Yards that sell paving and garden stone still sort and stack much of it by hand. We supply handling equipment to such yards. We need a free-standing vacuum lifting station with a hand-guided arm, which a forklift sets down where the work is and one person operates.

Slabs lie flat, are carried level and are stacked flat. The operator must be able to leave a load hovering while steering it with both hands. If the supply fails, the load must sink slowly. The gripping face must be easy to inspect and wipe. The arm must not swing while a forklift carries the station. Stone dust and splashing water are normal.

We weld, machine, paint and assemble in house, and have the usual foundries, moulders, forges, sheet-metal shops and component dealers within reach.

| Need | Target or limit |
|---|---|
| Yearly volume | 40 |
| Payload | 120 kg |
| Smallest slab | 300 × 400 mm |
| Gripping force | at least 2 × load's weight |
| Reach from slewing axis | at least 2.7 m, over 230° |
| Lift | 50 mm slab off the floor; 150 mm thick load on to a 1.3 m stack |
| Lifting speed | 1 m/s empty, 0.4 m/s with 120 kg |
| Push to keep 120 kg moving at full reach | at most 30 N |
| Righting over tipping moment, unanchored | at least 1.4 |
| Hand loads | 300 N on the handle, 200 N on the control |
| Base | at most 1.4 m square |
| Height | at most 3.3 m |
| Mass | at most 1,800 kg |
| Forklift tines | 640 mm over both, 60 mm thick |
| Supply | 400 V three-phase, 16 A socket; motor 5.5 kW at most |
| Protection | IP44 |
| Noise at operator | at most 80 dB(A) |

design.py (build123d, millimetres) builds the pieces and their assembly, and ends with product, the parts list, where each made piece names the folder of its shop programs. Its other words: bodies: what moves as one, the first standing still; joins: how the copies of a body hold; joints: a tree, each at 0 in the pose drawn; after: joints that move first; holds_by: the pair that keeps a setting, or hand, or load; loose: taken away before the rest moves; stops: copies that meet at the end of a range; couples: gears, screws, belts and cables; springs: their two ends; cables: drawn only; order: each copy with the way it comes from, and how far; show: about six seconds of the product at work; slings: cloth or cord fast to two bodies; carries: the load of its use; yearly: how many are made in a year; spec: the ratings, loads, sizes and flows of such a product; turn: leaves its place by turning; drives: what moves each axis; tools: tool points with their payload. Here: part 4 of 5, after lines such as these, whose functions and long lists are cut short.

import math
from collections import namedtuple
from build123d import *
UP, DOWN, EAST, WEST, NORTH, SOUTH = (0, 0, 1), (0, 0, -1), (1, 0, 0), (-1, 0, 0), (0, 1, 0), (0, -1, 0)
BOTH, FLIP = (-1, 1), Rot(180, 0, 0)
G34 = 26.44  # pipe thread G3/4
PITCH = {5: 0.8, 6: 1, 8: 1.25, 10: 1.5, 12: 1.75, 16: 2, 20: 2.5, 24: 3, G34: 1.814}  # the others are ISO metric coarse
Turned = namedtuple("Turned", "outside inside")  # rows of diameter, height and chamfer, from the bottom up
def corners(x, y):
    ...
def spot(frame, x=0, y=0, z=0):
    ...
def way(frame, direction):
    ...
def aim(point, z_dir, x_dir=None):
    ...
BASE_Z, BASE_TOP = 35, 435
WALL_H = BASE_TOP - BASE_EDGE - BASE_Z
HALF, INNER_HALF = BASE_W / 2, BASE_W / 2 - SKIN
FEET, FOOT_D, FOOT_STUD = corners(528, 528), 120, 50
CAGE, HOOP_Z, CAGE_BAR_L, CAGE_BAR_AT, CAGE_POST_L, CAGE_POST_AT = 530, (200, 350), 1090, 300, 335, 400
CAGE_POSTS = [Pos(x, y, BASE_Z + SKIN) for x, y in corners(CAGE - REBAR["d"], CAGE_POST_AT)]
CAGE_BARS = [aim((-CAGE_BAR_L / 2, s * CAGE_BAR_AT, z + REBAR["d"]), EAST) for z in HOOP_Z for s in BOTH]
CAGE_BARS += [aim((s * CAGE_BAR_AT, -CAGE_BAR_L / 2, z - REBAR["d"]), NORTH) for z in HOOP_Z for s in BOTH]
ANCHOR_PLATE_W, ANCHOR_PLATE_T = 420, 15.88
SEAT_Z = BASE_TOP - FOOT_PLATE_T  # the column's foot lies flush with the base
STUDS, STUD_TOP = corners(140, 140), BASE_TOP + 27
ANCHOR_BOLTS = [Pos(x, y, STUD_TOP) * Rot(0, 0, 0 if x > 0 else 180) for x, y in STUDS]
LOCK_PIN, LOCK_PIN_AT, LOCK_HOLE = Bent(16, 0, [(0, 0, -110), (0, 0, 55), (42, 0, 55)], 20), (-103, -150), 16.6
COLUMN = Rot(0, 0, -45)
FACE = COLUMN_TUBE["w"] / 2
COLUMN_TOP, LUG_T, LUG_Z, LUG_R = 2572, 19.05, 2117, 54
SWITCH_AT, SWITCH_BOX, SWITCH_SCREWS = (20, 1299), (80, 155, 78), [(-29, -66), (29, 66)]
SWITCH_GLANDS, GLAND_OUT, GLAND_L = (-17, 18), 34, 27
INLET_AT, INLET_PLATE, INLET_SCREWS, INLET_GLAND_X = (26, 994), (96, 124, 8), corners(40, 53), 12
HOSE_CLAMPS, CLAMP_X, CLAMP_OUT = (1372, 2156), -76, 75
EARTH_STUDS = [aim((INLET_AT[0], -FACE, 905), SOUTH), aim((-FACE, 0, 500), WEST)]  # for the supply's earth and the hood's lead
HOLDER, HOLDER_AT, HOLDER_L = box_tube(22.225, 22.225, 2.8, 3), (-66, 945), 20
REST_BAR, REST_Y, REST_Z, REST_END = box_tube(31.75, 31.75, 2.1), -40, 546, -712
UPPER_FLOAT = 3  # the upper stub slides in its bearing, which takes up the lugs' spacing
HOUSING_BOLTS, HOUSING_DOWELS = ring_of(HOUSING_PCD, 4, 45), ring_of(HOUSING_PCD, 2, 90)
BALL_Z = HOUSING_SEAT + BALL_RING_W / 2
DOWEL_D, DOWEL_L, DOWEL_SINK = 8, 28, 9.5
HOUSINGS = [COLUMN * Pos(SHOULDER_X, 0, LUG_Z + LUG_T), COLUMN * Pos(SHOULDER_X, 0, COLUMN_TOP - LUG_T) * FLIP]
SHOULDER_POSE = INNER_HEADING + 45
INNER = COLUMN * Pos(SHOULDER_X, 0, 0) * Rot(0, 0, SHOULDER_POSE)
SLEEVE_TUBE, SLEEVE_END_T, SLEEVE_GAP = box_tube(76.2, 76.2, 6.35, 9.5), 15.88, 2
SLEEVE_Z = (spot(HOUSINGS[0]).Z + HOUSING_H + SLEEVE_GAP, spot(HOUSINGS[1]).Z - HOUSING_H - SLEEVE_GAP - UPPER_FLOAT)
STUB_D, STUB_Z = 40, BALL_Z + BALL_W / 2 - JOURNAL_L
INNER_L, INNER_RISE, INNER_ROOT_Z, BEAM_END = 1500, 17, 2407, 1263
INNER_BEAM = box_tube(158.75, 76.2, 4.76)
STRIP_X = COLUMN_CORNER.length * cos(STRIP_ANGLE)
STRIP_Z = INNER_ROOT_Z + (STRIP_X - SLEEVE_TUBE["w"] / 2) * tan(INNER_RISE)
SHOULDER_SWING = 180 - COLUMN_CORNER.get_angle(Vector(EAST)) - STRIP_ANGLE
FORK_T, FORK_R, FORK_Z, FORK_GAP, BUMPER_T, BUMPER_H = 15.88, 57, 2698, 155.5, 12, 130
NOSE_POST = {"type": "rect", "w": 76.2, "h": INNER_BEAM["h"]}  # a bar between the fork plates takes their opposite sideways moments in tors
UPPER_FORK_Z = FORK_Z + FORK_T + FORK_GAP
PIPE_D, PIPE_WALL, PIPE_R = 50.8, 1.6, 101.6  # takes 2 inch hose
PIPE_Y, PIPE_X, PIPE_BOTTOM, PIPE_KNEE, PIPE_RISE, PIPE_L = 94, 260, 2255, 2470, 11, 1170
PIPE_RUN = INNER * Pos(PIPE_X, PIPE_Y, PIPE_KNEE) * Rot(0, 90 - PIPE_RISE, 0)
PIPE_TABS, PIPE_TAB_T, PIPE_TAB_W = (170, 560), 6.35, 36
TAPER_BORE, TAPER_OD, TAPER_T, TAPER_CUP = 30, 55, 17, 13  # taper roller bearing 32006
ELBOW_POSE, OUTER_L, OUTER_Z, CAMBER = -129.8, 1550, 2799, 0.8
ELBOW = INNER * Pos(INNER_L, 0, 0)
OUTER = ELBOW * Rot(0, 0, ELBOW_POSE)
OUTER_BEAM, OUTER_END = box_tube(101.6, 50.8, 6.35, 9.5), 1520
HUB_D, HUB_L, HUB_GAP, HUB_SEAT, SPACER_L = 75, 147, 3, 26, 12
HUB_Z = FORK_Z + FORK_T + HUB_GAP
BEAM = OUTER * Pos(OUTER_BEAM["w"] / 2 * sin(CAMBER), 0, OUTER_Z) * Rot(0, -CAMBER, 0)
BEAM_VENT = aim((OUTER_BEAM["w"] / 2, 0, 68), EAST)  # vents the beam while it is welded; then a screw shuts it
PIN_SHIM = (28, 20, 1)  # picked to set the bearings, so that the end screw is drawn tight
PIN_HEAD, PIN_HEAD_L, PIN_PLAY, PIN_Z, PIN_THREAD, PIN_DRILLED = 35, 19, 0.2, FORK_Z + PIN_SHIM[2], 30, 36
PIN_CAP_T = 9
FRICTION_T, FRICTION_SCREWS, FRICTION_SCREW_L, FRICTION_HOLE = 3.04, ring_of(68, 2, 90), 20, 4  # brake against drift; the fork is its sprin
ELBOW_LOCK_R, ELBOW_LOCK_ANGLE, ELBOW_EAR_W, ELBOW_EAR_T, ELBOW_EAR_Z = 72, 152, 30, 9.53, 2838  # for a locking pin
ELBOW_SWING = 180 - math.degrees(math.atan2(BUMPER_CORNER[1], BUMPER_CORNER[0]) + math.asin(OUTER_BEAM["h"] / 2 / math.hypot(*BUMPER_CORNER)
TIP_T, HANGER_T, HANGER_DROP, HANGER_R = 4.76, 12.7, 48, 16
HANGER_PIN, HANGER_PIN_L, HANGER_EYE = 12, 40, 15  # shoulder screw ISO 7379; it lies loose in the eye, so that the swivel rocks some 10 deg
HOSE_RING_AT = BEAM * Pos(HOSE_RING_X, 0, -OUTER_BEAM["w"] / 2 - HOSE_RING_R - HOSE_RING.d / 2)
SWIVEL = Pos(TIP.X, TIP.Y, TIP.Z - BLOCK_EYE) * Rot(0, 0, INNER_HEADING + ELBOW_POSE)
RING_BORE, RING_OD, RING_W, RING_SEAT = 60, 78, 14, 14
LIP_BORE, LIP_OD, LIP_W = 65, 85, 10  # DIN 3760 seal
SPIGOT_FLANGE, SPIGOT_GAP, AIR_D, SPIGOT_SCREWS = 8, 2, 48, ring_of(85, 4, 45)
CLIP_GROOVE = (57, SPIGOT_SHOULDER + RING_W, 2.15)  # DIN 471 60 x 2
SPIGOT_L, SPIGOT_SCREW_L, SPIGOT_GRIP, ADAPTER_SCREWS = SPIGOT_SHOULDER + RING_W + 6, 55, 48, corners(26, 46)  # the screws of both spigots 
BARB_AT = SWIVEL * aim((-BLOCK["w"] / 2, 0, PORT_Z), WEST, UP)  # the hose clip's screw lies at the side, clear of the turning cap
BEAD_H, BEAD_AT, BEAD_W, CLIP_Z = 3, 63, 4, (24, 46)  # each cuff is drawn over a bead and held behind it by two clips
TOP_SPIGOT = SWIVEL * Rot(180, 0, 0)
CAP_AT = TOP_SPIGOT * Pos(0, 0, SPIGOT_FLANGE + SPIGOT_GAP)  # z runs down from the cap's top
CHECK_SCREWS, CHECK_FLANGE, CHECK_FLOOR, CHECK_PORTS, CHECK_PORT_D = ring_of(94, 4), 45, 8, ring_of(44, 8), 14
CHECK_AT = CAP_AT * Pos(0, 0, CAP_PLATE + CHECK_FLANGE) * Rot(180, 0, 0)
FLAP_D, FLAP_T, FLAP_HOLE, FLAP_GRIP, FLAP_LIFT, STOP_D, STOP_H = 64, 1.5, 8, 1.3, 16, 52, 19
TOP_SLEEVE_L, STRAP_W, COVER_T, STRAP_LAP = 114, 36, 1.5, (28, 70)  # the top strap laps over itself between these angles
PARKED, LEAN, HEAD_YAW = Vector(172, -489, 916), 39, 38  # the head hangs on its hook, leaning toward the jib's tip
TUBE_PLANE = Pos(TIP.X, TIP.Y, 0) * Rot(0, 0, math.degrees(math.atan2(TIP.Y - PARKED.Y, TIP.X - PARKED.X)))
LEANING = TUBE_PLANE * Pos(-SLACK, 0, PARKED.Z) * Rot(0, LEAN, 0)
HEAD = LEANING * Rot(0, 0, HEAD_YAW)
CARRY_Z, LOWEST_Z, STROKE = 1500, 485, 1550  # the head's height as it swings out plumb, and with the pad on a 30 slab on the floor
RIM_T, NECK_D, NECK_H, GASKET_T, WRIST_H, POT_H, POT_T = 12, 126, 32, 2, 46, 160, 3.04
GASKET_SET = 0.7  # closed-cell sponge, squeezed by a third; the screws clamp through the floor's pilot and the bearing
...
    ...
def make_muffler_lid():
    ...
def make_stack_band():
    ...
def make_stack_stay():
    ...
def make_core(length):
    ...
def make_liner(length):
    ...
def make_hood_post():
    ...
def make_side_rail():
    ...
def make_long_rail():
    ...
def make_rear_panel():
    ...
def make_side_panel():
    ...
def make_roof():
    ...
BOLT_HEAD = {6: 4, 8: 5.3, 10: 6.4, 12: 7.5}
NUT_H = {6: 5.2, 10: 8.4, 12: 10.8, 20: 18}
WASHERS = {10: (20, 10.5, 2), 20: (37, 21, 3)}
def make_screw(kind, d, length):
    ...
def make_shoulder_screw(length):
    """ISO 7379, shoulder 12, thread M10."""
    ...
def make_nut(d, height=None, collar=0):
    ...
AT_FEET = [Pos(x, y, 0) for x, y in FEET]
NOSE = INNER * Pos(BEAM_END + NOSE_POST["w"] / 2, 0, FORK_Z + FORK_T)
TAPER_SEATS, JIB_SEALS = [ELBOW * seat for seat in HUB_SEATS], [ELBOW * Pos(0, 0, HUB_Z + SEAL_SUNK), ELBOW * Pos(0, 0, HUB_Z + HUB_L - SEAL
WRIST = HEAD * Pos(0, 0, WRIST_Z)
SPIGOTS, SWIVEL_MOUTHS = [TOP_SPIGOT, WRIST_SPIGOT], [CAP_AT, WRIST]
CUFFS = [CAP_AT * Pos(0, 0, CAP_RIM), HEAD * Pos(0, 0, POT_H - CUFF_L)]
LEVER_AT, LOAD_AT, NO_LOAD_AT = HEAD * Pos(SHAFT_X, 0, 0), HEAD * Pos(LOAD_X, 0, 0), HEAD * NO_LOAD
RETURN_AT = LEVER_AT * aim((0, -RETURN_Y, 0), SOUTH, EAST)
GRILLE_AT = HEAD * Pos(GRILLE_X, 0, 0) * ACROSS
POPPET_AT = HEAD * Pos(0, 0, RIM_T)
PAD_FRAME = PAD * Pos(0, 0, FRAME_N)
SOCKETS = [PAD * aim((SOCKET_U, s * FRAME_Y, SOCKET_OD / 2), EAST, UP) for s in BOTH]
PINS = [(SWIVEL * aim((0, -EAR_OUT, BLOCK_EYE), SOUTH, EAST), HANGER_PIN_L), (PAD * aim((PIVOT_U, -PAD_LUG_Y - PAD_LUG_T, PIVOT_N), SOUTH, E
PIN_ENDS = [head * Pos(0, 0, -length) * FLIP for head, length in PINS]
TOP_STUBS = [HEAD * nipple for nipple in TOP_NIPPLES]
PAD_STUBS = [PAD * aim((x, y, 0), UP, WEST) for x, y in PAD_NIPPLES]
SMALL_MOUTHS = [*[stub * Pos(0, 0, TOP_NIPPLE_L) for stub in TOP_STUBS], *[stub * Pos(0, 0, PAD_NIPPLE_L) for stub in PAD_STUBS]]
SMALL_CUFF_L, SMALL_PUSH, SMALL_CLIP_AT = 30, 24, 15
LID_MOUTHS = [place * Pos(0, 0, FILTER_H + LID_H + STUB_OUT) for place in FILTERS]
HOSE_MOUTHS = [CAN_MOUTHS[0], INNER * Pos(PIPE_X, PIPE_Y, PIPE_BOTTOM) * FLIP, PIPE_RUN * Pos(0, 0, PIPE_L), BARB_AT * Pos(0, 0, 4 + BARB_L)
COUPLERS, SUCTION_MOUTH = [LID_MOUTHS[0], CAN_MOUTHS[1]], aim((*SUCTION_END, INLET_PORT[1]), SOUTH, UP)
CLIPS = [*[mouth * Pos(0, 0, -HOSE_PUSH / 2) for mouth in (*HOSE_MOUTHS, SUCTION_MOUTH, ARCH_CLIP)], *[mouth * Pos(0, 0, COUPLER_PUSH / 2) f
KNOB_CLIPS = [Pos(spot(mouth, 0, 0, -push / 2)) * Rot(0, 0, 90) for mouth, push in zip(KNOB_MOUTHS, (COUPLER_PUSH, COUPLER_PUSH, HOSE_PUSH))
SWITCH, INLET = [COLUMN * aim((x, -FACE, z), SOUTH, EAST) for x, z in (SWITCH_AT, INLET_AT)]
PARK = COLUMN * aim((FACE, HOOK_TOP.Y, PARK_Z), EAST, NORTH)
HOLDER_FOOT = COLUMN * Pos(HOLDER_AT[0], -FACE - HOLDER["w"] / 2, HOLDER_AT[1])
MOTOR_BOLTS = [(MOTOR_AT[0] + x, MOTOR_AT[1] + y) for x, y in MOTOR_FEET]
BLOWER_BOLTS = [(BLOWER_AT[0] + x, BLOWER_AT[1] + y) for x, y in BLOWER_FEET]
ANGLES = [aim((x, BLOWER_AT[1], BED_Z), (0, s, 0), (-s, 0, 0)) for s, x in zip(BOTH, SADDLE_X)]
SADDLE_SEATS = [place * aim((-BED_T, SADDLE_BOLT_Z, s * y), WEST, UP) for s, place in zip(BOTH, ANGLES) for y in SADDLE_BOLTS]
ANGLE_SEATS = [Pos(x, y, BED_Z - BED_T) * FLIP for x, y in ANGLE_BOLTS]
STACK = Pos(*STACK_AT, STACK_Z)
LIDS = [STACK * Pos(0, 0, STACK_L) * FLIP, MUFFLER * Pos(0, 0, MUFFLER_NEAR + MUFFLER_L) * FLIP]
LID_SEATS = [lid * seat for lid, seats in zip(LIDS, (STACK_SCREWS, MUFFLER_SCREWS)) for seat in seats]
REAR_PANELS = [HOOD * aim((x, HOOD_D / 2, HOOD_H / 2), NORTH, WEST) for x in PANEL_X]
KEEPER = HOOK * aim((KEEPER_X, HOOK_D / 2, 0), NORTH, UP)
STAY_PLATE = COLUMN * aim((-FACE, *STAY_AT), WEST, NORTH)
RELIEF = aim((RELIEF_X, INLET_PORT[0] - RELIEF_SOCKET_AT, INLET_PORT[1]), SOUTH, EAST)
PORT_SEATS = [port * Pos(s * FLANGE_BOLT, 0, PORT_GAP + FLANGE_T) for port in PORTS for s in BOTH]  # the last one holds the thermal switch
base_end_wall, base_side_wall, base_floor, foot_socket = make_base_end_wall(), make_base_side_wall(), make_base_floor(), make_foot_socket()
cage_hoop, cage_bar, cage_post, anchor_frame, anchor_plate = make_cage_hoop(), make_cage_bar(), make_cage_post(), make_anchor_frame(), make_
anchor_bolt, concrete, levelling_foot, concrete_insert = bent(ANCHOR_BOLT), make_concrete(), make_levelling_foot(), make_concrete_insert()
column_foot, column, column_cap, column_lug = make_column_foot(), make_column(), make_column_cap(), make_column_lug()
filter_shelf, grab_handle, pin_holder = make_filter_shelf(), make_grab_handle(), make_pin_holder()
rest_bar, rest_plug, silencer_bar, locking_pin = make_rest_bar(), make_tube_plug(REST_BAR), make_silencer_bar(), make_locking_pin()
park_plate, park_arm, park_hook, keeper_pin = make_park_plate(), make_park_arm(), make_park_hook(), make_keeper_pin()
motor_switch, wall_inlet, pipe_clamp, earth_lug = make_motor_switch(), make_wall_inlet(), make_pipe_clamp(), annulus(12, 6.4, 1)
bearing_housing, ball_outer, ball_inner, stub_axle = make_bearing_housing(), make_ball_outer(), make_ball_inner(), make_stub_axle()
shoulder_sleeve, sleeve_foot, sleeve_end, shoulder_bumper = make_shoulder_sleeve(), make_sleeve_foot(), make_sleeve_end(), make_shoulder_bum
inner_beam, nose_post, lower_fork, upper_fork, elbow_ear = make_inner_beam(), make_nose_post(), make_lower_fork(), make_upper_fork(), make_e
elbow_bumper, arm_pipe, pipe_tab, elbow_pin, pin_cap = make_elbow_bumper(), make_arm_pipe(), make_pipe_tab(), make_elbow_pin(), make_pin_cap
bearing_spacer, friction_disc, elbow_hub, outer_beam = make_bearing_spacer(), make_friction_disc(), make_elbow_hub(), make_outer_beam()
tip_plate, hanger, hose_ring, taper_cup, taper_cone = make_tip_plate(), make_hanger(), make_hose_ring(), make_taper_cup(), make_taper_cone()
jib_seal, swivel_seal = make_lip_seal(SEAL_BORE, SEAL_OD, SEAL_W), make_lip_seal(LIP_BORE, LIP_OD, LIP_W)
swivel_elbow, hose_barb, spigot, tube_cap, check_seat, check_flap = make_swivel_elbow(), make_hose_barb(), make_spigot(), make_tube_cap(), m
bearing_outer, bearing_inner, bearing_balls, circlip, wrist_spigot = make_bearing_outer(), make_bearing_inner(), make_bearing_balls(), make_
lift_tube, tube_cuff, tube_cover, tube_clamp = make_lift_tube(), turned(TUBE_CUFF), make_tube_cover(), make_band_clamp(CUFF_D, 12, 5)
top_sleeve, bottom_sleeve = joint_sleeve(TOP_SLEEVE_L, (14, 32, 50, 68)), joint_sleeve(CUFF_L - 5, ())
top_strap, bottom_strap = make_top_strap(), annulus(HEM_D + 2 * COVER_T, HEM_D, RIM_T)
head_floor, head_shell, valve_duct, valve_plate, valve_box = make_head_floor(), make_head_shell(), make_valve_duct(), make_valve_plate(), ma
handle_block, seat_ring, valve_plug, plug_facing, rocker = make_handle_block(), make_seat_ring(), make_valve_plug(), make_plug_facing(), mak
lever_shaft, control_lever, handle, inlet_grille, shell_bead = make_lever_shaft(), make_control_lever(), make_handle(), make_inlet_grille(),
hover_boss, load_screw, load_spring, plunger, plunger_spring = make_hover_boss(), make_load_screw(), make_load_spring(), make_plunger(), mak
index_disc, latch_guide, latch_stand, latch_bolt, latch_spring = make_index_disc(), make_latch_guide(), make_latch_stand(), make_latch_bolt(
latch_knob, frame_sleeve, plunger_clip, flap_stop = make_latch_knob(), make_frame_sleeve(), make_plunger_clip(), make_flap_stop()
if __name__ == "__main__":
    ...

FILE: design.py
    valve_spring, poppet_spring, poppet, poppet_stud, park_eye = make_valve_spring(), make_poppet_spring(), make_poppet(), make_poppet_stud(), make_park_eye()
    wrist_gasket, wrist_housing, wrist_grip, lever_bush, pad_bush = make_wrist_gasket(), make_wrist_housing(), make_wrist_grip(), make_bush(SHAFT_D, 9), make_bush(PAD_PIN, 12)
    rocker_pin, thumb_screw, hover_spring, gauge_plug = make_spring_pin(ROCKER_PIN, ROCKER_PIN_L), make_thumb_screw(6, HOVER_L), make_hover_spring(), make_wing_screw(8, 16)
    pin_shim, cushion_spacer, hood_stud = annulus(*PIN_SHIM), annulus(*CUSHION_SPACER), turned(Turned([(10, 0), (10, 1.5), (6, 1.5), (6, 12, 0.6)], []))
    guard_disc, cushion, adapter, manifold, manifold_cap = make_guard_disc(), make_cushion(), make_adapter(), make_manifold(), make_manifold_cap()
    top_nipple, pad_nipple, gripper_leg, pad_knuckle, pad_plate = make_top_nipple(), make_pad_nipple(), make_gripper_leg(), make_pad_knuckle(), make_pad_plate()
    pad_lug, pad_handle, pad_rail, tilt_bar, pad_seal = make_pad_lug(), make_pad_handle(), make_pad_rail(), make_tilt_bar(), make_pad_seal()
    hand_grip, frame_plug, small_cuff, small_clip = make_hand_grip(), make_tube_plug(PAD_RAIL), annulus(SMALL_HOSE, NIPPLE_D, SMALL_CUFF_L), make_band_clamp(SMALL_HOSE, 9, 7)
    filter_can, filter_lid, filter_cartridge, suction_hose = make_filter_can(), make_filter_lid(), make_filter_cartridge(), make_suction_hose()
    short_hose, hose_cuff, hose_clip = annulus(HOSE_D, PIPE_D, COUPLER_L), annulus(HOSE_D, PIPE_D, HOSE_CUFF_L), make_band_clamp(HOSE_D, 12, 9)
    filter_link, knob_clip, seam_clip = make_filter_link(), make_band_clamp(HOSE_D, 12, 9, knob=18), make_band_clamp(SHELL["d"], 9, 7)
    saddle_angle, blower_saddle, guard_wall = make_saddle_angle(), make_blower_saddle(), make_guard_wall()
    bed, rubber_mount, motor_housing, motor_cowl, motor_shaft = make_bed(), make_rubber_mount(), make_motor_housing(), make_motor_cowl(), make_motor_shaft()
    blower_housing, blower_rotor, motor_pulley, blower_pulley, v_belt = make_blower_housing(), make_blower_rotor(), make_motor_pulley(), make_blower_pulley(), make_v_belt()
    belt_guard, motor_cheek, blower_cheek, port_gasket = make_belt_guard(), make_motor_cheek(), make_blower_cheek(), make_port_gasket()
    thermal_switch = make_thermal_switch()
    motor_slot_cover, blower_slot_cover, nose_collar, stack_stay = make_motor_slot_cover(), make_blower_slot_cover(), make_nose_collar(), make_stack_stay()
    relief_socket, relief_valve, exhaust_stub = annulus(RELIEF_SOCKET_D, G34, RELIEF_SOCKET_L), make_relief_valve(), make_exhaust_stub()
    exhaust_hose, exhaust_clip = annulus(EXHAUST_HOSE_D, EXHAUST_D, EXHAUST_HOSE_L), make_band_clamp(EXHAUST_HOSE_D, 12, 9)
    suction_flange, exhaust_flange, suction_pipe, exhaust_pipe, exhaust_elbow = make_suction_flange(), make_exhaust_flange(), make_suction_pipe(), make_exhaust_pipe(), bent(EXHAUST_BEND)
    stack_shell, muffler_shell, stack_cap, muffler_cap, stack_band = make_stack_shell(), make_muffler_shell(), make_stack_cap(), make_muffler_cap(), make_stack_band()
    stack_liner, muffler_liner, stack_core, muffler_core = make_liner(STACK_SHELL_L), make_liner(MUFFLER_SHELL_L), make_core(STACK_CORE_L), make_core(MUFFLER_CORE_L)
    stack_lid, muffler_lid = make_stack_lid(), make_muffler_lid()
    hood_post, side_rail, long_rail, rear_panel, side_panel, roof = make_hood_post(), make_side_rail(), make_long_rail(), make_rear_panel(), make_side_panel(), make_roof()
    bolt_6x12, bolt_8x16, bolt_8x20, bolt_8x35 = [make_screw("ISO4017", *size) for size in ((6, 12), (8, 16), (8, 20), (8, 35))]
    bolt_10x20, bolt_10x25, bolt_10x35, bolt_12x35, jack_bolt = [make_screw("ISO4017", *size) for size in ((10, 20), (10, 25), (10, 35), (12, 35), (12, JACK_L))]
    hanger_bolt, pad_bolt = make_shoulder_screw(HANGER_PIN_L), make_shoulder_screw(PAD_PIN_L)
    cap_5x16, cap_5x50, cap_5x100 = [make_screw("ISO4762", 5, length) for length in (16, 50, 100)]
    cap_6x20, cap_6x30, cap_6x60, spigot_screw, cap_10x25 = [make_screw("ISO4762", *size) for size in ((6, 20), (6, 30), (6, 60), (6, SPIGOT_SCREW_L), (10, 25))]
    sunk_6x60, sunk_12x35 = [make_screw("ISO10642", *size) for size in ((6, 60), (12, 35))]
    grub_5x8, grub_8x12, grub_10x30 = [make_screw("ISO4026", *size) for size in ((5, 8), (8, 12), (10, GRIP_STUD_L))]
    friction_screw = make_screw("ISO4027", 8, FRICTION_SCREW_L)
    button_5x20, button_5x30, button_6x8, button_6x30, button_10x12 = [make_screw("ISO7380", *size) for size in ((5, 20), (5, 30), (6, 8), (6, 30), (10, 12))]
    sheet_screw, lid_screw = [make_screw("TAPPING", 4.2, length) for length in (13, 9.5)]
    nut_6, nut_10, nut_12, nut_20, lock_nut_10, lock_nut_12 = make_nut(6), make_nut(10), make_nut(12), make_nut(20), make_nut(10, collar=3), make_nut(12, collar=3.6)
    washer_10, washer_20 = [annulus(*WASHERS[d]) for d in (10, 20)]
    dowel = make_spring_pin(DOWEL_D, DOWEL_L)

    assembly = Compound(children=[
        Pos(0, 0, BASE_Z) * base_floor,  # Base floor-1
        *[Rot(0, 0, turn) * Pos(0, -HALF, BASE_Z) * base_end_wall for turn in (0, 180)],  # Base end wall
        *[aim((s * HALF, 0, BASE_Z + WALL_H / 2), (-s, 0, 0), NORTH) * base_side_wall for s in BOTH],  # Base side wall
        *[place * Pos(0, 0, BASE_Z) * foot_socket for place in AT_FEET],  # Foot socket
        *[Pos(0, 0, z) * cage_hoop for z in HOOP_Z],  # Cage hoop
        *[place * cage_bar for place in CAGE_BARS],  # Cage bar
        *[place * cage_post for place in CAGE_POSTS],  # Cage post
        *[place * anchor_bolt for place in ANCHOR_BOLTS],  # Anchor bolt
        Pos(0, 0, SEAT_Z - ANCHOR_PLATE_T) * anchor_plate,  # Anchor plate-1
        Pos(0, 0, SEAT_Z) * anchor_frame,  # Anchor frame-1
        Pos(0, 0, BASE_Z) * concrete,  # Concrete-1
        *[Pos(x, y, BASE_TOP) * concrete_insert for x, y in MOUNTS + HOOD_BOLTS],  # Concrete insert
        *[place * levelling_foot for place in AT_FEET],  # Levelling foot
        Pos(0, 0, SEAT_Z) * column_foot,  # Column foot-1
        COLUMN * Pos(0, 0, BASE_TOP) * column,  # Column-1
        COLUMN * Pos(0, 0, COLUMN_TOP - LUG_T) * column_cap,  # Column cap-1
        COLUMN * Pos(0, 0, LUG_Z) * column_lug,  # Column lug-1
        *[place * Pos(0, 0, -SHELF_T) * filter_shelf for place in FILTERS],  # Filter shelf
        GRAB_AT * grab_handle,  # Grab handle-1
        HOLDER_FOOT * pin_holder,  # Pin holder-1
        aim((REST_END, REST_Y, REST_Z), EAST, NORTH) * rest_bar,  # Rest bar-1
        aim((REST_END, REST_Y, REST_Z), WEST, NORTH) * rest_plug,  # Rest plug-1
        aim((STACK_BAR_END, STACK_BAR_Y, STACK_BAR_Z), EAST, NORTH) * silencer_bar,  # Silencer bar-1
        *[Pos(x, y, BASE_TOP) * washer_20 for x, y in STUDS],  # Column washer
        *[Pos(x, y, BASE_TOP + WASHERS[20][2]) * nut_20 for x, y in STUDS],  # Column nut
        *[place * locking_pin for place in (Pos(*LOCK_PIN_AT, BASE_TOP) * Rot(0, 0, 45), HOLDER_FOOT * Pos(0, 0, HOLDER_L) * Rot(0, 0, 200))],  # Locking pin
        PARK * park_plate,  # Park plate-1
        PARK * aim((PARK_ARM_T / 2, 0, PARK_PLATE[2]), WEST, UP) * park_arm,  # Park arm-1
        HOOK * park_hook,  # Park hook-1
        KEEPER * keeper_pin,  # Keeper pin-1
        *[PARK * Pos(0, z, PARK_PLATE[2]) * bolt_8x16 for z in PARK_BOLTS],  # Park bolt
        SWITCH * motor_switch,  # Motor switch-1
        *[SWITCH * Pos(x, y, 8) * cap_5x16 for x, y in SWITCH_SCREWS],  # Switch screw
        INLET * wall_inlet,  # Wall inlet-1
        *[INLET * Pos(x, y, INLET_PLATE[2]) * cap_5x16 for x, y in INLET_SCREWS],  # Inlet screw
        *[place * earth_lug for place in (*[COLUMN * stud for stud in EARTH_STUDS], HOOD_EARTH * Pos(0, 0, 1.5))],  # Earth lug
        *[COLUMN * stud * Pos(0, 0, 1) * bolt_6x12 for stud in EARTH_STUDS],  # Earth bolt
        HOOD_EARTH * hood_stud,  # Earth stud-1
        HOOD_EARTH * Pos(0, 0, 2.5) * nut_6,  # Earth nut-1
        *[COLUMN * aim((CLAMP_X, -FACE, z), SOUTH, EAST) * pipe_clamp for z in HOSE_CLAMPS],  # Pipe clamp
        *[place * filter_can for place in FILTERS],  # Filter can
        *[place * Pos(0, 0, FILTER_H) * filter_lid for place in FILTERS],  # Filter lid
        *[place * Pos(0, 0, FILTER_H + LID_H - 3) * filter_cartridge for place in FILTERS],  # Filter cartridge
        *[place * Pos(x, y, -SHELF_T) * FLIP * bolt_8x16 for place in FILTERS for x, y in FILTER_SCREWS],  # Filter bolt
        LID_MOUTHS[0] * Pos(0, 0, 1) * filter_link,  # Filter link-1
        *[mouth * Pos(0, 0, -COUPLER_PUSH) * short_hose for mouth in COUPLERS],  # Short hose
        Pos(0, 0, 0) * suction_hose,  # Suction hose-1
        *[mouth * Pos(0, 0, -HOSE_PUSH) * hose_cuff for mouth in HOSE_MOUTHS],  # Hose cuff
        *[place * Rot(0, 0, 90) * hose_clip for place in CLIPS],  # Hose clip
        *[place * knob_clip for place in KNOB_CLIPS],  # Knob clip
        *[place * bearing_housing for place in HOUSINGS],  # Bearing housing
        *[place * Pos(0, 0, BALL_Z) * ball_outer for place in HOUSINGS],  # Ball outer
        *[place * Pos(0, 0, BALL_Z) * ball_inner for place in HOUSINGS],  # Ball inner
        *[place * Pos(x, y, DOWEL_L / 2) * dowel for place in HOUSINGS for x, y in HOUSING_DOWELS],  # Housing dowel
        *[place * Pos(x, y, -LUG_T) * FLIP * bolt_8x35 for place in HOUSINGS for x, y in HOUSING_BOLTS],  # Housing bolt
        *[seat * taper_cup for seat in TAPER_SEATS],  # Taper cup
        *[seat * taper_cone for seat in TAPER_SEATS],  # Taper cone
        *[place * jib_seal for place in JIB_SEALS],  # Jib seal
        *[place * Pos(0, 0, STUB_Z + end_play) * stub_axle for place, end_play in zip(HOUSINGS, (0, UPPER_FLOAT))],  # Stub axle
        INNER * Pos(0, 0, SLEEVE_Z[0]) * sleeve_foot,  # Sleeve foot-1
        INNER * Pos(0, 0, SLEEVE_Z[1] - SLEEVE_END_T) * sleeve_end,  # Sleeve end-1
        INNER * Pos(0, 0, SLEEVE_Z[0] + SLEEVE_END_T) * shoulder_sleeve,  # Shoulder sleeve-1
        INNER * Pos(SLEEVE_TUBE["w"] / 2, 0, INNER_ROOT_Z) * Rot(0, 90 - INNER_RISE, 0) * inner_beam,  # Inner beam-1
        *[INNER * aim((STRIP_X, s * INNER_BEAM["h"] / 2, STRIP_Z), (0, s, 0), EAST) * shoulder_bumper for s in BOTH],  # Shoulder bumper
        NOSE * nose_post,  # Nose post-1
        NOSE * aim((NOSE_POST["w"] / 2, 0, FORK_GAP / 2), EAST, NORTH) * elbow_bumper,  # Elbow bumper-1
        ELBOW * Pos(0, 0, FORK_Z) * lower_fork,  # Lower fork-1
        ELBOW * Pos(0, 0, UPPER_FORK_Z) * upper_fork,  # Upper fork-1
        INNER * Pos(PIPE_X, PIPE_Y, PIPE_KNEE) * arm_pipe,  # Arm pipe-1
        *[PIPE_RUN * Pos(0, 0, along) * pipe_tab for along in PIPE_TABS],  # Pipe tab
        ELBOW * Pos(0, 0, PIN_Z) * elbow_pin,  # Elbow pin-1
        ELBOW * Pos(0, 0, FORK_Z) * pin_shim,  # Pin shim-1
        ELBOW * Pos(0, 0, FORK_Z - PIN_CAP_T) * pin_cap,  # Pin cap-1
        ELBOW * Pos(0, 0, FORK_Z - PIN_CAP_T) * FLIP * sunk_12x35,  # Pin screw-1
        *[seat * Pos(0, 0, TAPER_T) * bearing_spacer for seat in TAPER_SEATS],  # Bearing spacer
        ELBOW * Pos(0, 0, HUB_Z + HUB_L) * friction_disc,  # Friction disc-1
        *[ELBOW * Pos(x, y, HUB_Z + HUB_L + FRICTION_T + FRICTION_SCREW_L - 1) * friction_screw for x, y in FRICTION_SCREWS],  # Friction screw
        OUTER * Pos(0, 0, HUB_Z) * elbow_hub,  # Elbow hub-1
        ELBOW * Rot(0, 0, ELBOW_LOCK_ANGLE) * Pos(0, 0, ELBOW_EAR_Z) * elbow_ear,  # Elbow ear-1
        BEAM * Rot(0, 90, 0) * outer_beam,  # Outer beam-1
        BEAM * Rot(0, 90, 0) * BEAM_VENT * button_10x12,  # Vent screw-1
        BEAM * aim((OUTER_END, 0, 0), EAST, UP) * tip_plate,  # Tip plate-1
        BEAM * aim((OUTER_L, HANGER_T / 2, -HANGER_DROP), SOUTH, EAST) * hanger,  # Hanger-1
        HOSE_RING_AT * hose_ring,  # Hose ring-1
        TUBE_PLANE * lift_tube,  # Lift tube-1
        TUBE_PLANE * tube_cover,  # Tube cover-1
        SWIVEL * swivel_elbow,  # Swivel elbow-1
        PINS[0][0] * hanger_bolt,  # Hanger bolt-1
        PIN_ENDS[0] * washer_10,  # Hanger washer-1
        PIN_ENDS[0] * Pos(0, 0, WASHERS[10][2]) * lock_nut_10,  # Hanger nut-1
        BARB_AT * hose_barb,  # Hose barb-1
        TOP_SPIGOT * spigot,  # Spigot-1
        WRIST_SPIGOT * wrist_spigot,  # Wrist spigot-1
        *[SWIVEL * Pos(x, y, SPIGOT_GRIP) * spigot_screw for x, y in SPIGOT_SCREWS],  # Spigot screw
        *[place * Pos(0, 0, CLIP_GROOVE[1]) * circlip for place in SPIGOTS],  # Circlip
        *[mouth * Pos(0, 0, LIP_W) * FLIP * swivel_seal for mouth in SWIVEL_MOUTHS],  # Swivel seal
        *[mouth * Pos(0, 0, RING_SEAT) * bearing_outer for mouth in SWIVEL_MOUTHS],  # Bearing outer
        *[mouth * Pos(0, 0, RING_SEAT) * bearing_balls for mouth in SWIVEL_MOUTHS],  # Bearing balls
        *[mouth * Pos(0, 0, RING_SEAT) * bearing_inner for mouth in SWIVEL_MOUTHS],  # Bearing inner
        CAP_AT * tube_cap,  # Tube cap-1
        CHECK_AT * check_seat,  # Check seat-1
        *[CHECK_AT * Pos(x, y, 0) * FLIP * cap_6x60 for x, y in CHECK_SCREWS],  # Check screw
        CHECK_AT * Pos(0, 0, CHECK_FLOOR) * check_flap,  # Check flap-1
        CHECK_AT * Pos(0, 0, CHECK_FLOOR) * flap_stop,  # Flap stop-1
        CHECK_AT * Pos(0, 0, CHECK_FLOOR + STOP_H) * button_5x30,  # Flap screw-1
        *[place * tube_cuff for place in CUFFS],  # Tube cuff
        *[cuff * Pos(0, 0, z) * tube_clamp for cuff in CUFFS for z in CLIP_Z],  # Tube clamp
        CUFFS[0] * top_sleeve,  # Top sleeve-1
        CUFFS[1] * bottom_sleeve,  # Bottom sleeve-1
        CUFFS[0] * Pos(0, 0, TOP_SLEEVE_L - STRAP_W) * top_strap,  # Top strap-1
        HEAD * bottom_strap,  # Bottom strap-1
        HEAD * head_floor,  # Head floor-1
        HEAD * Pos(0, 0, RIM_T) * head_shell,  # Head shell-1
        CUFFS[1] * Pos(0, 0, BEAD_AT) * shell_bead,  # Shell bead-1

        HEAD * Pos(DUCT_X, 0, VALVE_Z) * ACROSS * valve_duct,  # Valve duct-1
        HEAD * Pos(SEAT_X, 0, 0) * ACROSS * valve_plate,  # Valve plate-1
        HEAD * Pos(BOX_X, 0, BOX_Z) * ACROSS * valve_box,  # Valve box-1
        *[HEAD * aim((HANDLE_BLOCK_X[0], s * (VALVE_BOX["w"] + HANDLE_BLOCK["w"]) / 2, HANDLE_Z), EAST, (0, s, 0)) * handle_block for s in BOTH],  # Handle block
        HEAD * handle,  # Handle-1
        *[HEAD * aim((x, s * (HANDLE_Y + HANDLE.d / 2), HANDLE_Z), (0, s, 0)) * button_6x30 for s in BOTH for x in HANDLE_BOLTS],  # Handle screw
        HEAD * Pos(BOX_X, 0, VALVE_Z) * ACROSS * seat_ring,  # Seat ring-1
        LEVER_AT * Pos(0, 0, VALVE_Z) * ACROSS * plug_facing,  # Plug facing-1
        LEVER_AT * Pos(0, 0, VALVE_Z) * ACROSS * valve_plug,  # Valve plug-1
        LEVER_AT * Pos(ROCKER_BACK, 0, VALVE_Z) * ACROSS * button_5x20,  # Plug screw-1
        LEVER_AT * aim((0, ROCKER_T / 2, 0), SOUTH, EAST) * rocker,  # Rocker-1
        LEVER_AT * Pos(ROCKER_PIN_L / 2, 0, 0) * ACROSS * rocker_pin,  # Rocker pin-1
        LEVER_AT * aim((0, 0, 0), NORTH, EAST) * lever_shaft,  # Lever shaft-1
        LEVER_AT * control_lever,  # Control lever-1
        *[LEVER_AT * aim((0, s * (LEVER_Y + LEVER_D / 2 + 8), 0), (0, s, 0)) * grub_5x8 for s in BOTH],  # Lever screw
        *[LEVER_AT * aim((0, s * VALVE_BOX["w"] / 2, 0), (0, s, 0)) * lever_bush for s in BOTH],  # Lever bush
        RETURN_AT * valve_spring,  # Valve spring-1
        GRILLE_AT * inlet_grille,  # Inlet grille-1
        *[GRILLE_AT * Pos(y, z, GRILLE_T) * cap_5x100 for y, z in GRILLE_SCREWS],  # Grille screw
        LOAD_AT * Pos(0, 0, BOX_ROOF) * hover_boss,  # Hover boss-1
        LOAD_AT * Pos(0, 0, LOAD_Z) * load_screw,  # Load screw-1
        LOAD_AT * Pos(0, 0, BOX_ROOF + BOSS_H) * load_spring,  # Load spring-1
        LOAD_AT * Pos(0, 0, PLUNGER_Z) * plunger,  # Plunger-1
        LOAD_AT * Pos(0, 0, PLUNGER_Z + PLUNGER_FOOT) * plunger_spring,  # Plunger spring-1
        LOAD_AT * Pos(0, 0, LOAD_Z + LOAD_L) * plunger_clip,  # Plunger clip-1
        NO_LOAD_AT * Pos(0, 0, HOVER_L) * thumb_screw,  # Hover screw-1
        NO_LOAD_AT * Pos(0, 0, HOVER_SEAT) * hover_spring,  # Hover spring-1
        POPPET_AT * poppet,  # Poppet-1
        *[POPPET_AT * Pos(x, y, 0) * poppet_stud for x, y in POPPET_STUDS],  # Poppet stud
        *[POPPET_AT * Pos(x, y, POPPET_T) * poppet_spring for x, y in POPPET_STUDS],  # Poppet spring
        *[POPPET_AT * Pos(x, y, POPPET_STUD_L) * cap_5x50 for x, y in POPPET_STUDS],  # Poppet screw
        LEANING * park_eye,  # Park eye-1
        *[LEANING * Pos(x, y, -PARK_EYE.t) * FLIP * cap_5x16 for x, y in EYE_SCREWS],  # Eye screw
        WRIST * Pos(0, 0, WRIST_H - GASKET_SET / 2) * wrist_gasket,  # Wrist gasket-1
        WRIST * wrist_housing,  # Wrist housing-1
        *[HEAD * Pos(x, y, RIM_T) * sunk_6x60 for x, y in WRIST_SCREWS],  # Wrist screw
        WRIST * aim(GRIP_AT, GRIP_OUT) * wrist_grip,  # Wrist grip-1
        WRIST * aim(GRIP_AT, GRIP_OUT) * Pos(0, 0, GRIP_STUD_L - GRIP_STUD_IN) * grub_10x30,  # Grip stud-1
        WRIST * aim(GAUGE_AT, GAUGE_OUT, UP) * gauge_plug,  # Gauge plug-1
        WRIST_SPIGOT * Pos(0, 0, -DISC_T) * guard_disc,  # Guard disc-1
        WRIST_SPIGOT * Pos(0, 0, -DISC_T - (CUSHION_T + CUSHION_SPACER[2]) / 2) * cushion,  # Cushion-1
        *[WRIST_SPIGOT * Pos(x, y, -DISC_T - CUSHION_SPACER[2]) * cushion_spacer for x, y in ADAPTER_SCREWS],  # Cushion spacer
        HEAD * Pos(0, 0, ADAPTER_Z) * adapter,  # Adapter-1
        *[HEAD * Pos(x, y, ADAPTER_Z) * FLIP * cap_6x30 for x, y in ADAPTER_SCREWS],  # Adapter screw
        HEAD * MANIFOLD_AT * manifold,  # Manifold-1
        *[HEAD * MANIFOLD_AT * Pos(0, 0, x) * manifold_cap for x in (MANIFOLD_X[0] - MANIFOLD_CAP_T, MANIFOLD_X[1])],  # Manifold cap
        HEAD * MANIFOLD_AT * TEST_PORT * button_6x8,  # Manifold screw-1
        *[stub * top_nipple for stub in TOP_STUBS],  # Top nipple
        TILT * aim((0, LEG_T / 2, 0), SOUTH, EAST) * gripper_leg,  # Gripper leg-1
        TILT * aim((0, 0, 0), NORTH) * pad_knuckle,  # Pad knuckle-1
        TILT * aim((0, LATCH_Y + INDEX_T / 2, 0), SOUTH, EAST) * index_disc,  # Index disc-1
        *[TILT * aim((0, s * KNUCKLE_L / 2, 0), (0, s, 0)) * pad_bush for s in BOTH],  # Pad bush
        PAD * Pos(0, 0, -PAD_T) * pad_plate,  # Pad plate-1
        PAD * Pos(0, 0, -PAD_T) * pad_seal,  # Pad seal-1
        *[PAD * aim((PIVOT_U, y, PIVOT_N), SOUTH, EAST) * pad_lug for y in (-PAD_LUG_Y, PAD_LUG_Y + PAD_LUG_T)],  # Pad lug
        PINS[1][0] * pad_bolt,  # Pad bolt-1
        PIN_ENDS[1] * washer_10,  # Pad washer-1
        PIN_ENDS[1] * Pos(0, 0, WASHERS[10][2]) * lock_nut_10,  # Pad nut-1
        LATCH * aim((-STAND_T / 2, PIVOT_N, GUIDE_GAP + (GUIDE_L - STAND_L) / 2), EAST, UP) * latch_stand,  # Latch stand-1
        LATCH * Pos(0, 0, GUIDE_GAP) * latch_guide,  # Latch guide-1
        LATCH * latch_bolt,  # Latch bolt-1
        LATCH * Pos(0, 0, LATCH_HEAD) * latch_spring,  # Latch spring-1
        LATCH * Pos(0, 0, KNOB_AT) * latch_knob,  # Latch knob-1
        *[place * frame_sleeve for place in SOCKETS],  # Frame sleeve
        *[place * aim((FRAME_D - SOCKET_BORE / 2 + SOCKET_SCREW_L, 0, SOCKET_SCREW_AT), EAST) * bolt_8x16 for place in SOCKETS],  # Frame screw
        *[stub * pad_nipple for stub in PAD_STUBS],  # Pad nipple
        PAD_FRAME * pad_handle,  # Pad handle-1
        PAD_FRAME * aim((FRAME_BACK, FRAME_Y, 0), EAST, NORTH) * pad_rail,  # Pad rail-1
        PAD_FRAME * aim((FRAME_BACK, FRAME_Y, 0), WEST, NORTH) * tilt_bar,  # Tilt bar-1
        PAD_FRAME * aim((FRAME_BACK, FRAME_REACH, 0), NORTH) * hand_grip,  # Hand grip-1
        *[PAD_FRAME * aim((FRAME_FRONT, s * FRAME_Y, 0), EAST) * frame_plug for s in BOTH],  # Frame plug
        *[mouth * Pos(0, 0, -SMALL_PUSH) * small_cuff for mouth in SMALL_MOUTHS],  # Small cuff
        *[mouth * Pos(0, 0, -SMALL_CLIP_AT) * small_clip for mouth in SMALL_MOUTHS],  # Small clip
        *[Pos(x, y, BASE_TOP) * rubber_mount for x, y in MOUNTS],  # Rubber mount
        Pos(0, 0, BED_Z) * bed,  # Bed-1
        *[Pos(x, y, BED_Z) * lock_nut_10 for x, y in MOUNTS],  # Mount nut
        MOTOR * motor_housing,  # Motor housing-1
        MOTOR * aim((-MOTOR_LB, 0, 0), EAST, UP) * motor_cowl,  # Motor cowl-1
        MOTOR * aim((0, 0, 0), EAST, UP) * motor_shaft,  # Motor shaft-1
        *[Pos(x, y, BED_Z - BED_T) * FLIP * bolt_10x35 for x, y in MOTOR_BOLTS],  # Motor bolt
        *[Pos(x, y, BED_Z + MOTOR_FOOT_T) * washer_10 for x, y in MOTOR_BOLTS],  # Motor washer
        *[Pos(x, y, BED_Z + MOTOR_FOOT_T + WASHERS[10][2]) * nut_10 for x, y in MOTOR_BOLTS],  # Motor nut
        BLOWER * blower_housing,  # Blower housing-1
        BLOWER * aim((-BLOWER_NOSE, 0, 0), WEST, UP) * blower_rotor,  # Blower rotor-1
        Pos(0, BLOWER_AT[1], SADDLE_Z) * blower_saddle,  # Blower saddle-1
        *[Pos(x, y, SADDLE_Z) * FLIP * bolt_12x35 for x, y in BLOWER_BOLTS],  # Blower bolt
        *[Pos(x, y, BLOWER_SOLE + BLOWER_FOOT_T) * lock_nut_12 for x, y in BLOWER_BOLTS],  # Blower nut
        *[place * saddle_angle for place in ANGLES],  # Saddle angle
        *[seat * washer_10 for seat in ANGLE_SEATS],  # Angle washer
        *[seat * Pos(0, 0, WASHERS[10][2]) * bolt_10x20 for seat in ANGLE_SEATS],  # Angle bolt
        *[seat * washer_10 for seat in SADDLE_SEATS],  # Saddle washer
        *[seat * Pos(0, 0, WASHERS[10][2]) * bolt_10x25 for seat in SADDLE_SEATS],  # Saddle bolt
        Pos(*JACK_AT, SADDLE_Z - BOLT_HEAD[12]) * jack_bolt,  # Jack bolt-1
        *[Pos(*JACK_AT, z) * nut_12 for z in (BED_Z, BED_Z - BED_T - NUT_H[12])],  # Jack nut
        PULLEYS[0] * motor_pulley,  # Motor pulley-1
        PULLEYS[1] * blower_pulley,  # Blower pulley-1
        *[place * aim((hub / 2, 0, PULLEY_SCREW_Z), EAST) * grub_8x12 for place, hub in zip(PULLEYS, (MOTOR_HUB, BLOWER_HUB))],  # Pulley screw
        *[aim((BELT_X + row, MOTOR_AT[1], BED_Z + MOTOR_H), EAST, BELT_RUN) * v_belt for row in BELT_ROWS],  # V-belt
        aim((COVER_X[1] + GUARD_T + COVER_GAP, *BLOWER_AT[1:]), EAST) * nose_collar,  # Nose collar-1
        Pos(0, GUARD_Y, BED_Z) * belt_guard,  # Belt guard-1
        Pos(0, GUARD_Y, BED_Z) * guard_wall,  # Guard wall-1
        aim((GUARD_X[0] - GUARD_T, GUARD_Y, BED_Z), EAST, NORTH) * motor_cheek,  # Motor cheek-1
        aim((GUARD_X[1], GUARD_Y, BED_Z), EAST, NORTH) * blower_cheek,  # Blower cheek-1
        aim((COVER_X[0], GUARD_Y, BED_Z), EAST, NORTH) * motor_slot_cover,  # Motor slot cover-1
        aim((COVER_X[1], GUARD_Y, BED_Z), EAST, NORTH) * blower_slot_cover,  # Blower slot cover-1
        *[Pos(x, y, BED_Z + GUARD_T) * bolt_6x12 for x, y in GUARD_SCREWS],  # Guard bolt
        *[port * Pos(0, 0, (PORT_GAP - PORT_GASKET_T) / 2) * port_gasket for port in PORTS],  # Port gasket
        PORTS[0] * Pos(0, 0, PORT_GAP) * suction_flange,  # Suction flange-1
        PORTS[1] * Pos(0, 0, PORT_GAP) * exhaust_flange,  # Exhaust flange-1
        PORT_SEATS[-1] * thermal_switch,  # Thermal switch-1
        *[seat * Pos(0, 0, eye) * cap_6x20 for seat, eye in zip(PORT_SEATS, (0, 0, 0, THERMAL_EYE_T))],  # Port screw
        Pos(PIPE_START, *INLET_PORT) * suction_pipe,  # Suction pipe-1
        RELIEF * relief_socket,  # Relief socket-1
        RELIEF * Pos(0, 0, RELIEF_SOCKET_L) * relief_valve,  # Relief valve-1
        aim((PIPE_START, *OUTLET_PORT), WEST) * exhaust_stub,  # Exhaust stub-1
        EXHAUST_MOUTHS[0] * Pos(0, 0, -HOSE_PUSH) * exhaust_hose,  # Exhaust hose-1
        *[mouth * Pos(0, 0, -HOSE_PUSH / 2) * exhaust_clip for mouth in EXHAUST_MOUTHS],  # Exhaust clip
        Pos(spot(EXHAUST_MOUTHS[1])) * exhaust_pipe,  # Exhaust pipe-1
        LIDS[1] * muffler_lid,  # Muffler lid-1
        MUFFLER * Pos(0, 0, MUFFLER_NEAR) * muffler_cap,  # Muffler cap-1
        MUFFLER * Pos(0, 0, MUFFLER_NEAR + PIPE_IN) * muffler_core,  # Muffler core-1
        MUFFLER * Pos(0, 0, MUFFLER_NEAR + MUFFLER_FLOOR) * muffler_shell,  # Muffler shell-1
        MUFFLER * Pos(0, 0, MUFFLER_NEAR + MUFFLER_FLOOR) * muffler_liner,  # Muffler liner-1
        MUFFLER * exhaust_elbow,  # Exhaust elbow-1
        STACK * stack_cap,  # Stack cap-1
        LIDS[0] * stack_lid,  # Stack lid-1
        *[seat * lid_screw for seat in LID_SEATS],  # Lid screw
        STACK * Pos(0, 0, PIPE_IN) * stack_core,  # Stack core-1
        STACK * Pos(0, 0, STACK_FLOOR) * stack_shell,  # Stack shell-1
        STACK * Pos(0, 0, STACK_FLOOR) * stack_liner,  # Stack liner-1
        STACK * Pos(0, 0, STACK_SEAM_Z) * Rot(0, 0, 90) * seam_clip,  # Seam clip-1
        Pos(*STACK_AT, STAY_AT[1] - STACK_CAP_L / 2) * stack_band,  # Stack band-1
        STAY * stack_stay,  # Stack stay-1
        STAY_PLATE * park_plate,  # Stay plate-1
        *[STAY_PLATE * Pos(0, z, PARK_PLATE[2]) * bolt_8x16 for z in PARK_BOLTS],  # Stay bolt
        aim((STACK_AT[0], STACK_BAR_Y + STACK_BAR["w"] / 2, STACK_Z + STACK_FLOOR / 2), NORTH) * bolt_8x20,  # Stack bolt-1
        *[HOOD * Pos(x, y, 0) * hood_post for x, y in corners(POST_X, POST_Y)],  # Hood post
        *[HOOD * aim((s * POST_X, 0, z), NORTH, WEST) * side_rail for s in BOTH for z in RAIL_Z],  # Side rail
        *[HOOD * aim((0, y, z), EAST, NORTH) * long_rail for y, z in ((POST_Y, RAIL_Z[0]), (POST_Y, RAIL_Z[1]), (-POST_Y, RAIL_Z[1]))],  # Long rail
        *[HOOD * aim((s * HOOD_W / 2, 0, HOOD_H / 2), (s, 0, 0), NORTH) * side_panel for s in BOTH],  # Side panel
        REAR_PANELS[0] * rear_panel,  # Left panel-1
        REAR_PANELS[1] * rear_panel,  # Right panel-1
        *[place * Pos(x, y, PANEL_T) * sheet_screw for place in REAR_PANELS for x, y in PANEL_SCREWS],  # Panel screw
        HOOD * Pos(0, 0, HOOD_H) * roof,  # Roof-1
        *[HOOD * Pos(x, s * POST_Y, HOOD_H + PANEL_T) * sheet_screw for x in ROOF_SCREW_X for s in BOTH],  # Roof screw
        *[Pos(x, y, BASE_TOP + HOOD_TUBE["wall"]) * cap_10x25 for x, y in HOOD_BOLTS],  # Hood bolt
    ])


# ---------------------------------------------------------------- product
S235, S355, SHEET, STAINLESS, ALUMINIUM = "mild steel S235", "structural steel S355", "steel DC01", "stainless steel 304", "aluminium 6061-T6"
ORANGE, BLACK, ZINC, GREY, HOSE_GREY, PALE = "#e85a16 paint", "#19191b paint", "zinc steel", "#707275 paint", "#8c8c8e plastic", "#cfcfcf plastic"
TUBE_UNIT, MOTOR_UNIT = "vacuum lift tube 186 x 2260 with cuffs, bellows actuator", "three-phase motor, frame 132S on feet, 5.5 kW, two poles, 2910 rpm, 400 V"
BLOWER_UNIT, FILTER_UNIT = "side channel blower, two stages, bare shaft, 250 m3/h, 55 kPa", "vacuum filter 2 inch with paper cartridge"
TAPER_UNIT, RING_UNIT = "taper roller bearing 32006, 30 x 55 x 17", "double row angular contact ball bearing 3812-2RS, 60 x 78 x 14"
BALL_UNIT, COVER_UNIT = "spherical plain bearing GE 30 UK-2RS, maintenance-free, 30 x 47 x 22", "lift tube cover 2220 with straps"


def made(material, finish, *names, **more):
    return {name: {"folder": name.lower().replace(" ", "_"), "material": material, "finish": finish, **more} for name in names}


def standard(size, *names):
    return {name: {"bought": size} for name in names}


def bought(what, material, finish, grams, **more):
    return {"bought": what, "material": material, "finish": finish, "grams": grams, **more}


def thread(male, d, start, end):
    return {"male": male, "d": d, "pitch": PITCH[d], "from": list(start), "to": list(end)}


def many(name, last, first=1):
    return [f"{name}-{k}" for k in range(first, last + 1)]


def one(*names):
    return [name if name[-1].isdigit() else f"{name}-1" for name in names]


def joined(how, host, *names):
    return [[name, *one(host), how] for name in one(*names)]


def paired(how, names, hosts):
    return [[name, host, how] for name, host in zip(names, hosts)]


def put(names, side=None, travel=0, **more):
    names = [names] if isinstance(names, str) else names
    return {"put": [name if name[0] == "@" else one(name)[0] for name in names], **({"from": list(side), "travel": travel} if side else {}), **more}


def each(names, side, travel):
    return [put(name, side, travel) for name in names]


def lifted(names, rise, sides):
    """Each is brought in from its side, and then let down."""
    return [put(name, path=[[0, 0, rise], list(side)]) for name, side in zip(names, sides)]


def group(name, *steps):
    return {"group": name, "steps": list(steps)}


def on(body, frame, *points):
    return [[body, list(spot(frame, *point))] for point in points]


def leaving(body, mouth, out, sense=1):
    return [body, list(spot(mouth, 0, 0, out)), list(way(mouth, UP) * sense)]


WORLD = Pos(0, 0, 0)
H_UP, H_OUT, H_LEFT, P_UP, P_OUT = way(HEAD, UP), way(HEAD, EAST), way(HEAD, NORTH), way(PAD, UP), way(PAD, EAST)
C_OUT, C_LEFT, I_OUT, I_LEFT, O_OUT, O_LEFT = [way(frame, side) for frame in (COLUMN, INNER, OUTER) for side in (EAST, NORTH)]
M_OUT, HOSE_OUT, SMALL_OUT = way(MUFFLER, UP), HOSE_CUFF_L - HOSE_PUSH, SMALL_CUFF_L - SMALL_PUSH
SHOULDER_RANGE, ELBOW_RANGE = [[s * swing - pose for s in BOTH] for swing, pose in ((SHOULDER_SWING, SHOULDER_POSE), (ELBOW_SWING, ELBOW_POSE))]
LIFT_RANGE = [LOWEST_Z - CARRY_Z, LOWEST_Z - CARRY_Z + STROKE]
SPARE_CORD = [(10, 60, 0), (45, 90, 25), (15, 110, 75), (35, 115, 115), (95, 110, 85), (125, 85, 15), (165, 20, 0), (90, -50, 0), (35, 10, 25), (110, 120, 12)]  # the supply cord, coiled on the roof
UNHOOKED = {"keeper": KEEPER_PULL, "lift.slide": HOOK_LIFT, "lift.turn": LEAN}
LOAD_TURN, NO_LOAD_TURN = 360 * LOAD_TRAVEL / PITCH[LOAD_D], 360 * NO_LOAD_TRAVEL / PITCH[6]
SMALL_BOW = [(101, 99, -247), (26, 98, 97)]  # each pad hose bows outward through these points, on the gripper and on the pad
INLET_GLAND = INLET * aim((INLET_GLAND_X, INLET_PLATE[1] / 2, GLAND_OUT), NORTH)
OUT_GLAND, IN_GLAND = [SWITCH * aim((x, -SWITCH_BOX[1] / 2, GLAND_OUT), SOUTH) for x in SWITCH_GLANDS]

product = {
    "name": "Mobile base material handling arm",
    "yearly": 40,

    "pieces": {
        **made(S235, ORANGE, "Base floor", "Base end wall", "Base side wall", "Manifold", "Manifold cap", "Top nipple", "Gripper leg", "Pad knuckle", "Pad plate", "Pad lug",
               "Pad nipple", "Pad handle", "Pad rail", "Frame sleeve", "Index disc", "Latch guide", "Latch stand"),
        **made(S235, "steel", "Foot socket", "Cage hoop", "Cage bar", "Cage post", "Anchor plate"),
        **made(S235, BLACK, "Anchor frame", "Filter shelf", "Grab handle", "Pin holder", "Rest bar", "Silencer bar", "Park plate", "Park arm", "Arm pipe", "Pipe tab",
               "Hose ring", "Bed", "Saddle angle", "Blower saddle", "Suction flange", "Exhaust flange", "Suction pipe", "Exhaust stub", "Exhaust pipe", "Stack cap", "Muffler cap", "Stack band", "Stack stay",
               "Stack lid", "Muffler lid", "Hood post", "Side rail", "Long rail"),
        **made(S235, "#8c8c8e paint", "Filter link"),
        **made(S235, ZINC, "Rocker"),
        **made(S235, BLACK, "Stay plate", folder="park_plate"),
        **made(S355, BLACK, "Column foot", "Column", "Column cap", "Column lug", "Park hook", "Stub axle", "Sleeve foot", "Sleeve end", "Shoulder sleeve", "Inner beam",
               "Nose post", "Lower fork", "Upper fork", "Elbow hub", "Elbow ear", "Outer beam", "Tip plate", "Hanger"),
        **made(S355, ZINC, "Bearing housing", "Pin cap"),
        **made("steel C45", "blackened steel", "Bearing spacer", "Motor pulley", "Blower pulley"),
        **made("steel C45", ZINC, "Lever shaft", "Control lever"),
        **made("steel C45", ZINC, "Latch bolt", threads=[thread(True, LATCH_STEM, (0, 0, LATCH_L), (0, 0, LATCH_L - LATCH_THREAD))]),
        **made("alloy steel 42CrMo4", "blackened steel", "Elbow pin"),
        **made(SHEET, ORANGE, "Belt guard", "Guard wall", "Motor cheek", "Blower cheek"),
        **made(SHEET, BLACK, "Side panel", "Motor slot cover", "Blower slot cover"),
        **made(SHEET, ORANGE, "Left panel", folder="rear_panel"),
        **made(SHEET, GREY, "Right panel", folder="rear_panel"),
        **made("galvanised steel DX51D", ZINC, "Roof"),
        **made(S235, "#b4b6b8 paint", "Tilt bar", "Adapter"),
        **made(STAINLESS, "stainless steel", "Spigot", "Wrist spigot", "Plunger", "Poppet", "Poppet stud", "Park eye", "Stack shell", "Muffler shell"),
        **made(ALUMINIUM, "aluminium", "Swivel elbow", "Hose barb", "Tube cap", "Check seat", "Flap stop", "Valve plug", "Guard disc"),
        **made(ALUMINIUM, "#a4a6a8 paint", "Head floor", "Valve duct", "Valve plate", "Valve box", "Handle block", "Inlet grille"),
        **made(ALUMINIUM, "#a4a6a8 paint", "Hover boss", threads=[thread(False, LOAD_D, (0, 0, BOSS_H), (0, 0, -VALVE_BOX["wall"]))]),
        **made("aluminium 5052-H32", "#a4a6a8 paint", "Head shell", "Shell bead"),
        **made(ALUMINIUM, ORANGE, "Wrist housing", threads=[thread(False, 10, GRIP_AT, GRIP_AT - GRIP_OUT * GRIP_TAPPED)]),
        **made(ALUMINIUM, ORANGE, "Wrist grip", threads=[thread(False, 10, (0, 0, 0), (0, 0, GRIP_THREAD))]),
        **made(ALUMINIUM, BLACK, "Handle"),
        **made("phosphor bronze", "bronze", "Friction disc"),
        **made("brass C360", "brass", "Seat ring"),
        **made("brass C360", "nickel", "Load screw", threads=[thread(True, LOAD_D, (0, 0, 0), (0, 0, LOAD_RELIEF[1]))]),
        **made("rubber NBR", "black rubber", "Shoulder bumper", "Elbow bumper", "Check flap", "Plug facing", "Nose collar"),
        **made("foam", "black foam", "Wrist gasket", "Cushion"),
        **made("rubber FKM", "black rubber", "Port gasket"),
        **made("spring steel", "steel", "Valve spring", "Poppet spring", "Hover spring", "Load spring", "Plunger spring", "Latch spring"),
        "Concrete": bought("ready-mixed concrete C30/37, poured, top painted", "concrete", ORANGE, 1090000),
        "Anchor bolt": bought("L anchor bolt M20 x 310 x 100, grade 4.6, unplated", "steel", "steel", 960, threads=[thread(True, 20, (0, 0, 0), (0, 0, -45))]),
        "Concrete insert": bought("bonded anchor sleeve M10 x 40", "steel", ZINC, 28, threads=[thread(False, 10, (0, 0, 0), (0, 0, -32))]),
        "Levelling foot": bought("levelling foot M24 x 50, plate 120, 40 kN", "steel", ZINC, 1950, threads=[thread(True, 24, (0, 0, BASE_Z), (0, 0, BASE_Z + FOOT_STUD))]),
        "Pin shim": bought("shim ring DIN 988 20 x 28 x 1", "steel", "steel", 2.4),
        "Friction screw": bought("cone point set screw ISO 4027 M8 x 20 with locking patch", "steel", "blackened steel", 5.5, threads=[thread(True, 8, (0, 0, 0), (0, 0, 3 - FRICTION_SCREW_L))]),
        **{name: bought(f"hardened shoulder screw ISO 7379, shoulder 12 by {length}, thread M10", "steel", "blackened steel", grams, threads=[thread(True, 10, (0, 0, -length - 3), (0, 0, -length - 16))])
           for name, length, grams in (("Hanger bolt", HANGER_PIN_L, 57.9), ("Pad bolt", PAD_PIN_L, 129))},
        "Housing dowel": bought("slotted spring pin ISO 8752 8 x 28, heavy duty, 42.76 kN", "spring steel", "blackened steel", 6.7),
        "Keeper pin": bought("detent pin 6 x 20 with ring, stainless, 17 kN double shear", "stainless steel 304", "stainless steel", 9.2),
        "Latch knob": bought("ball knob DIN 319 C32, M8, black", "phenolic plastic", "black plastic", 22.5, threads=[thread(False, LATCH_STEM, (0, 0, 0), (0, 0, KNOB_THREAD))]),
        "Rest plug": bought("square tube plug 31.75", "TPE", "black plastic", 14),
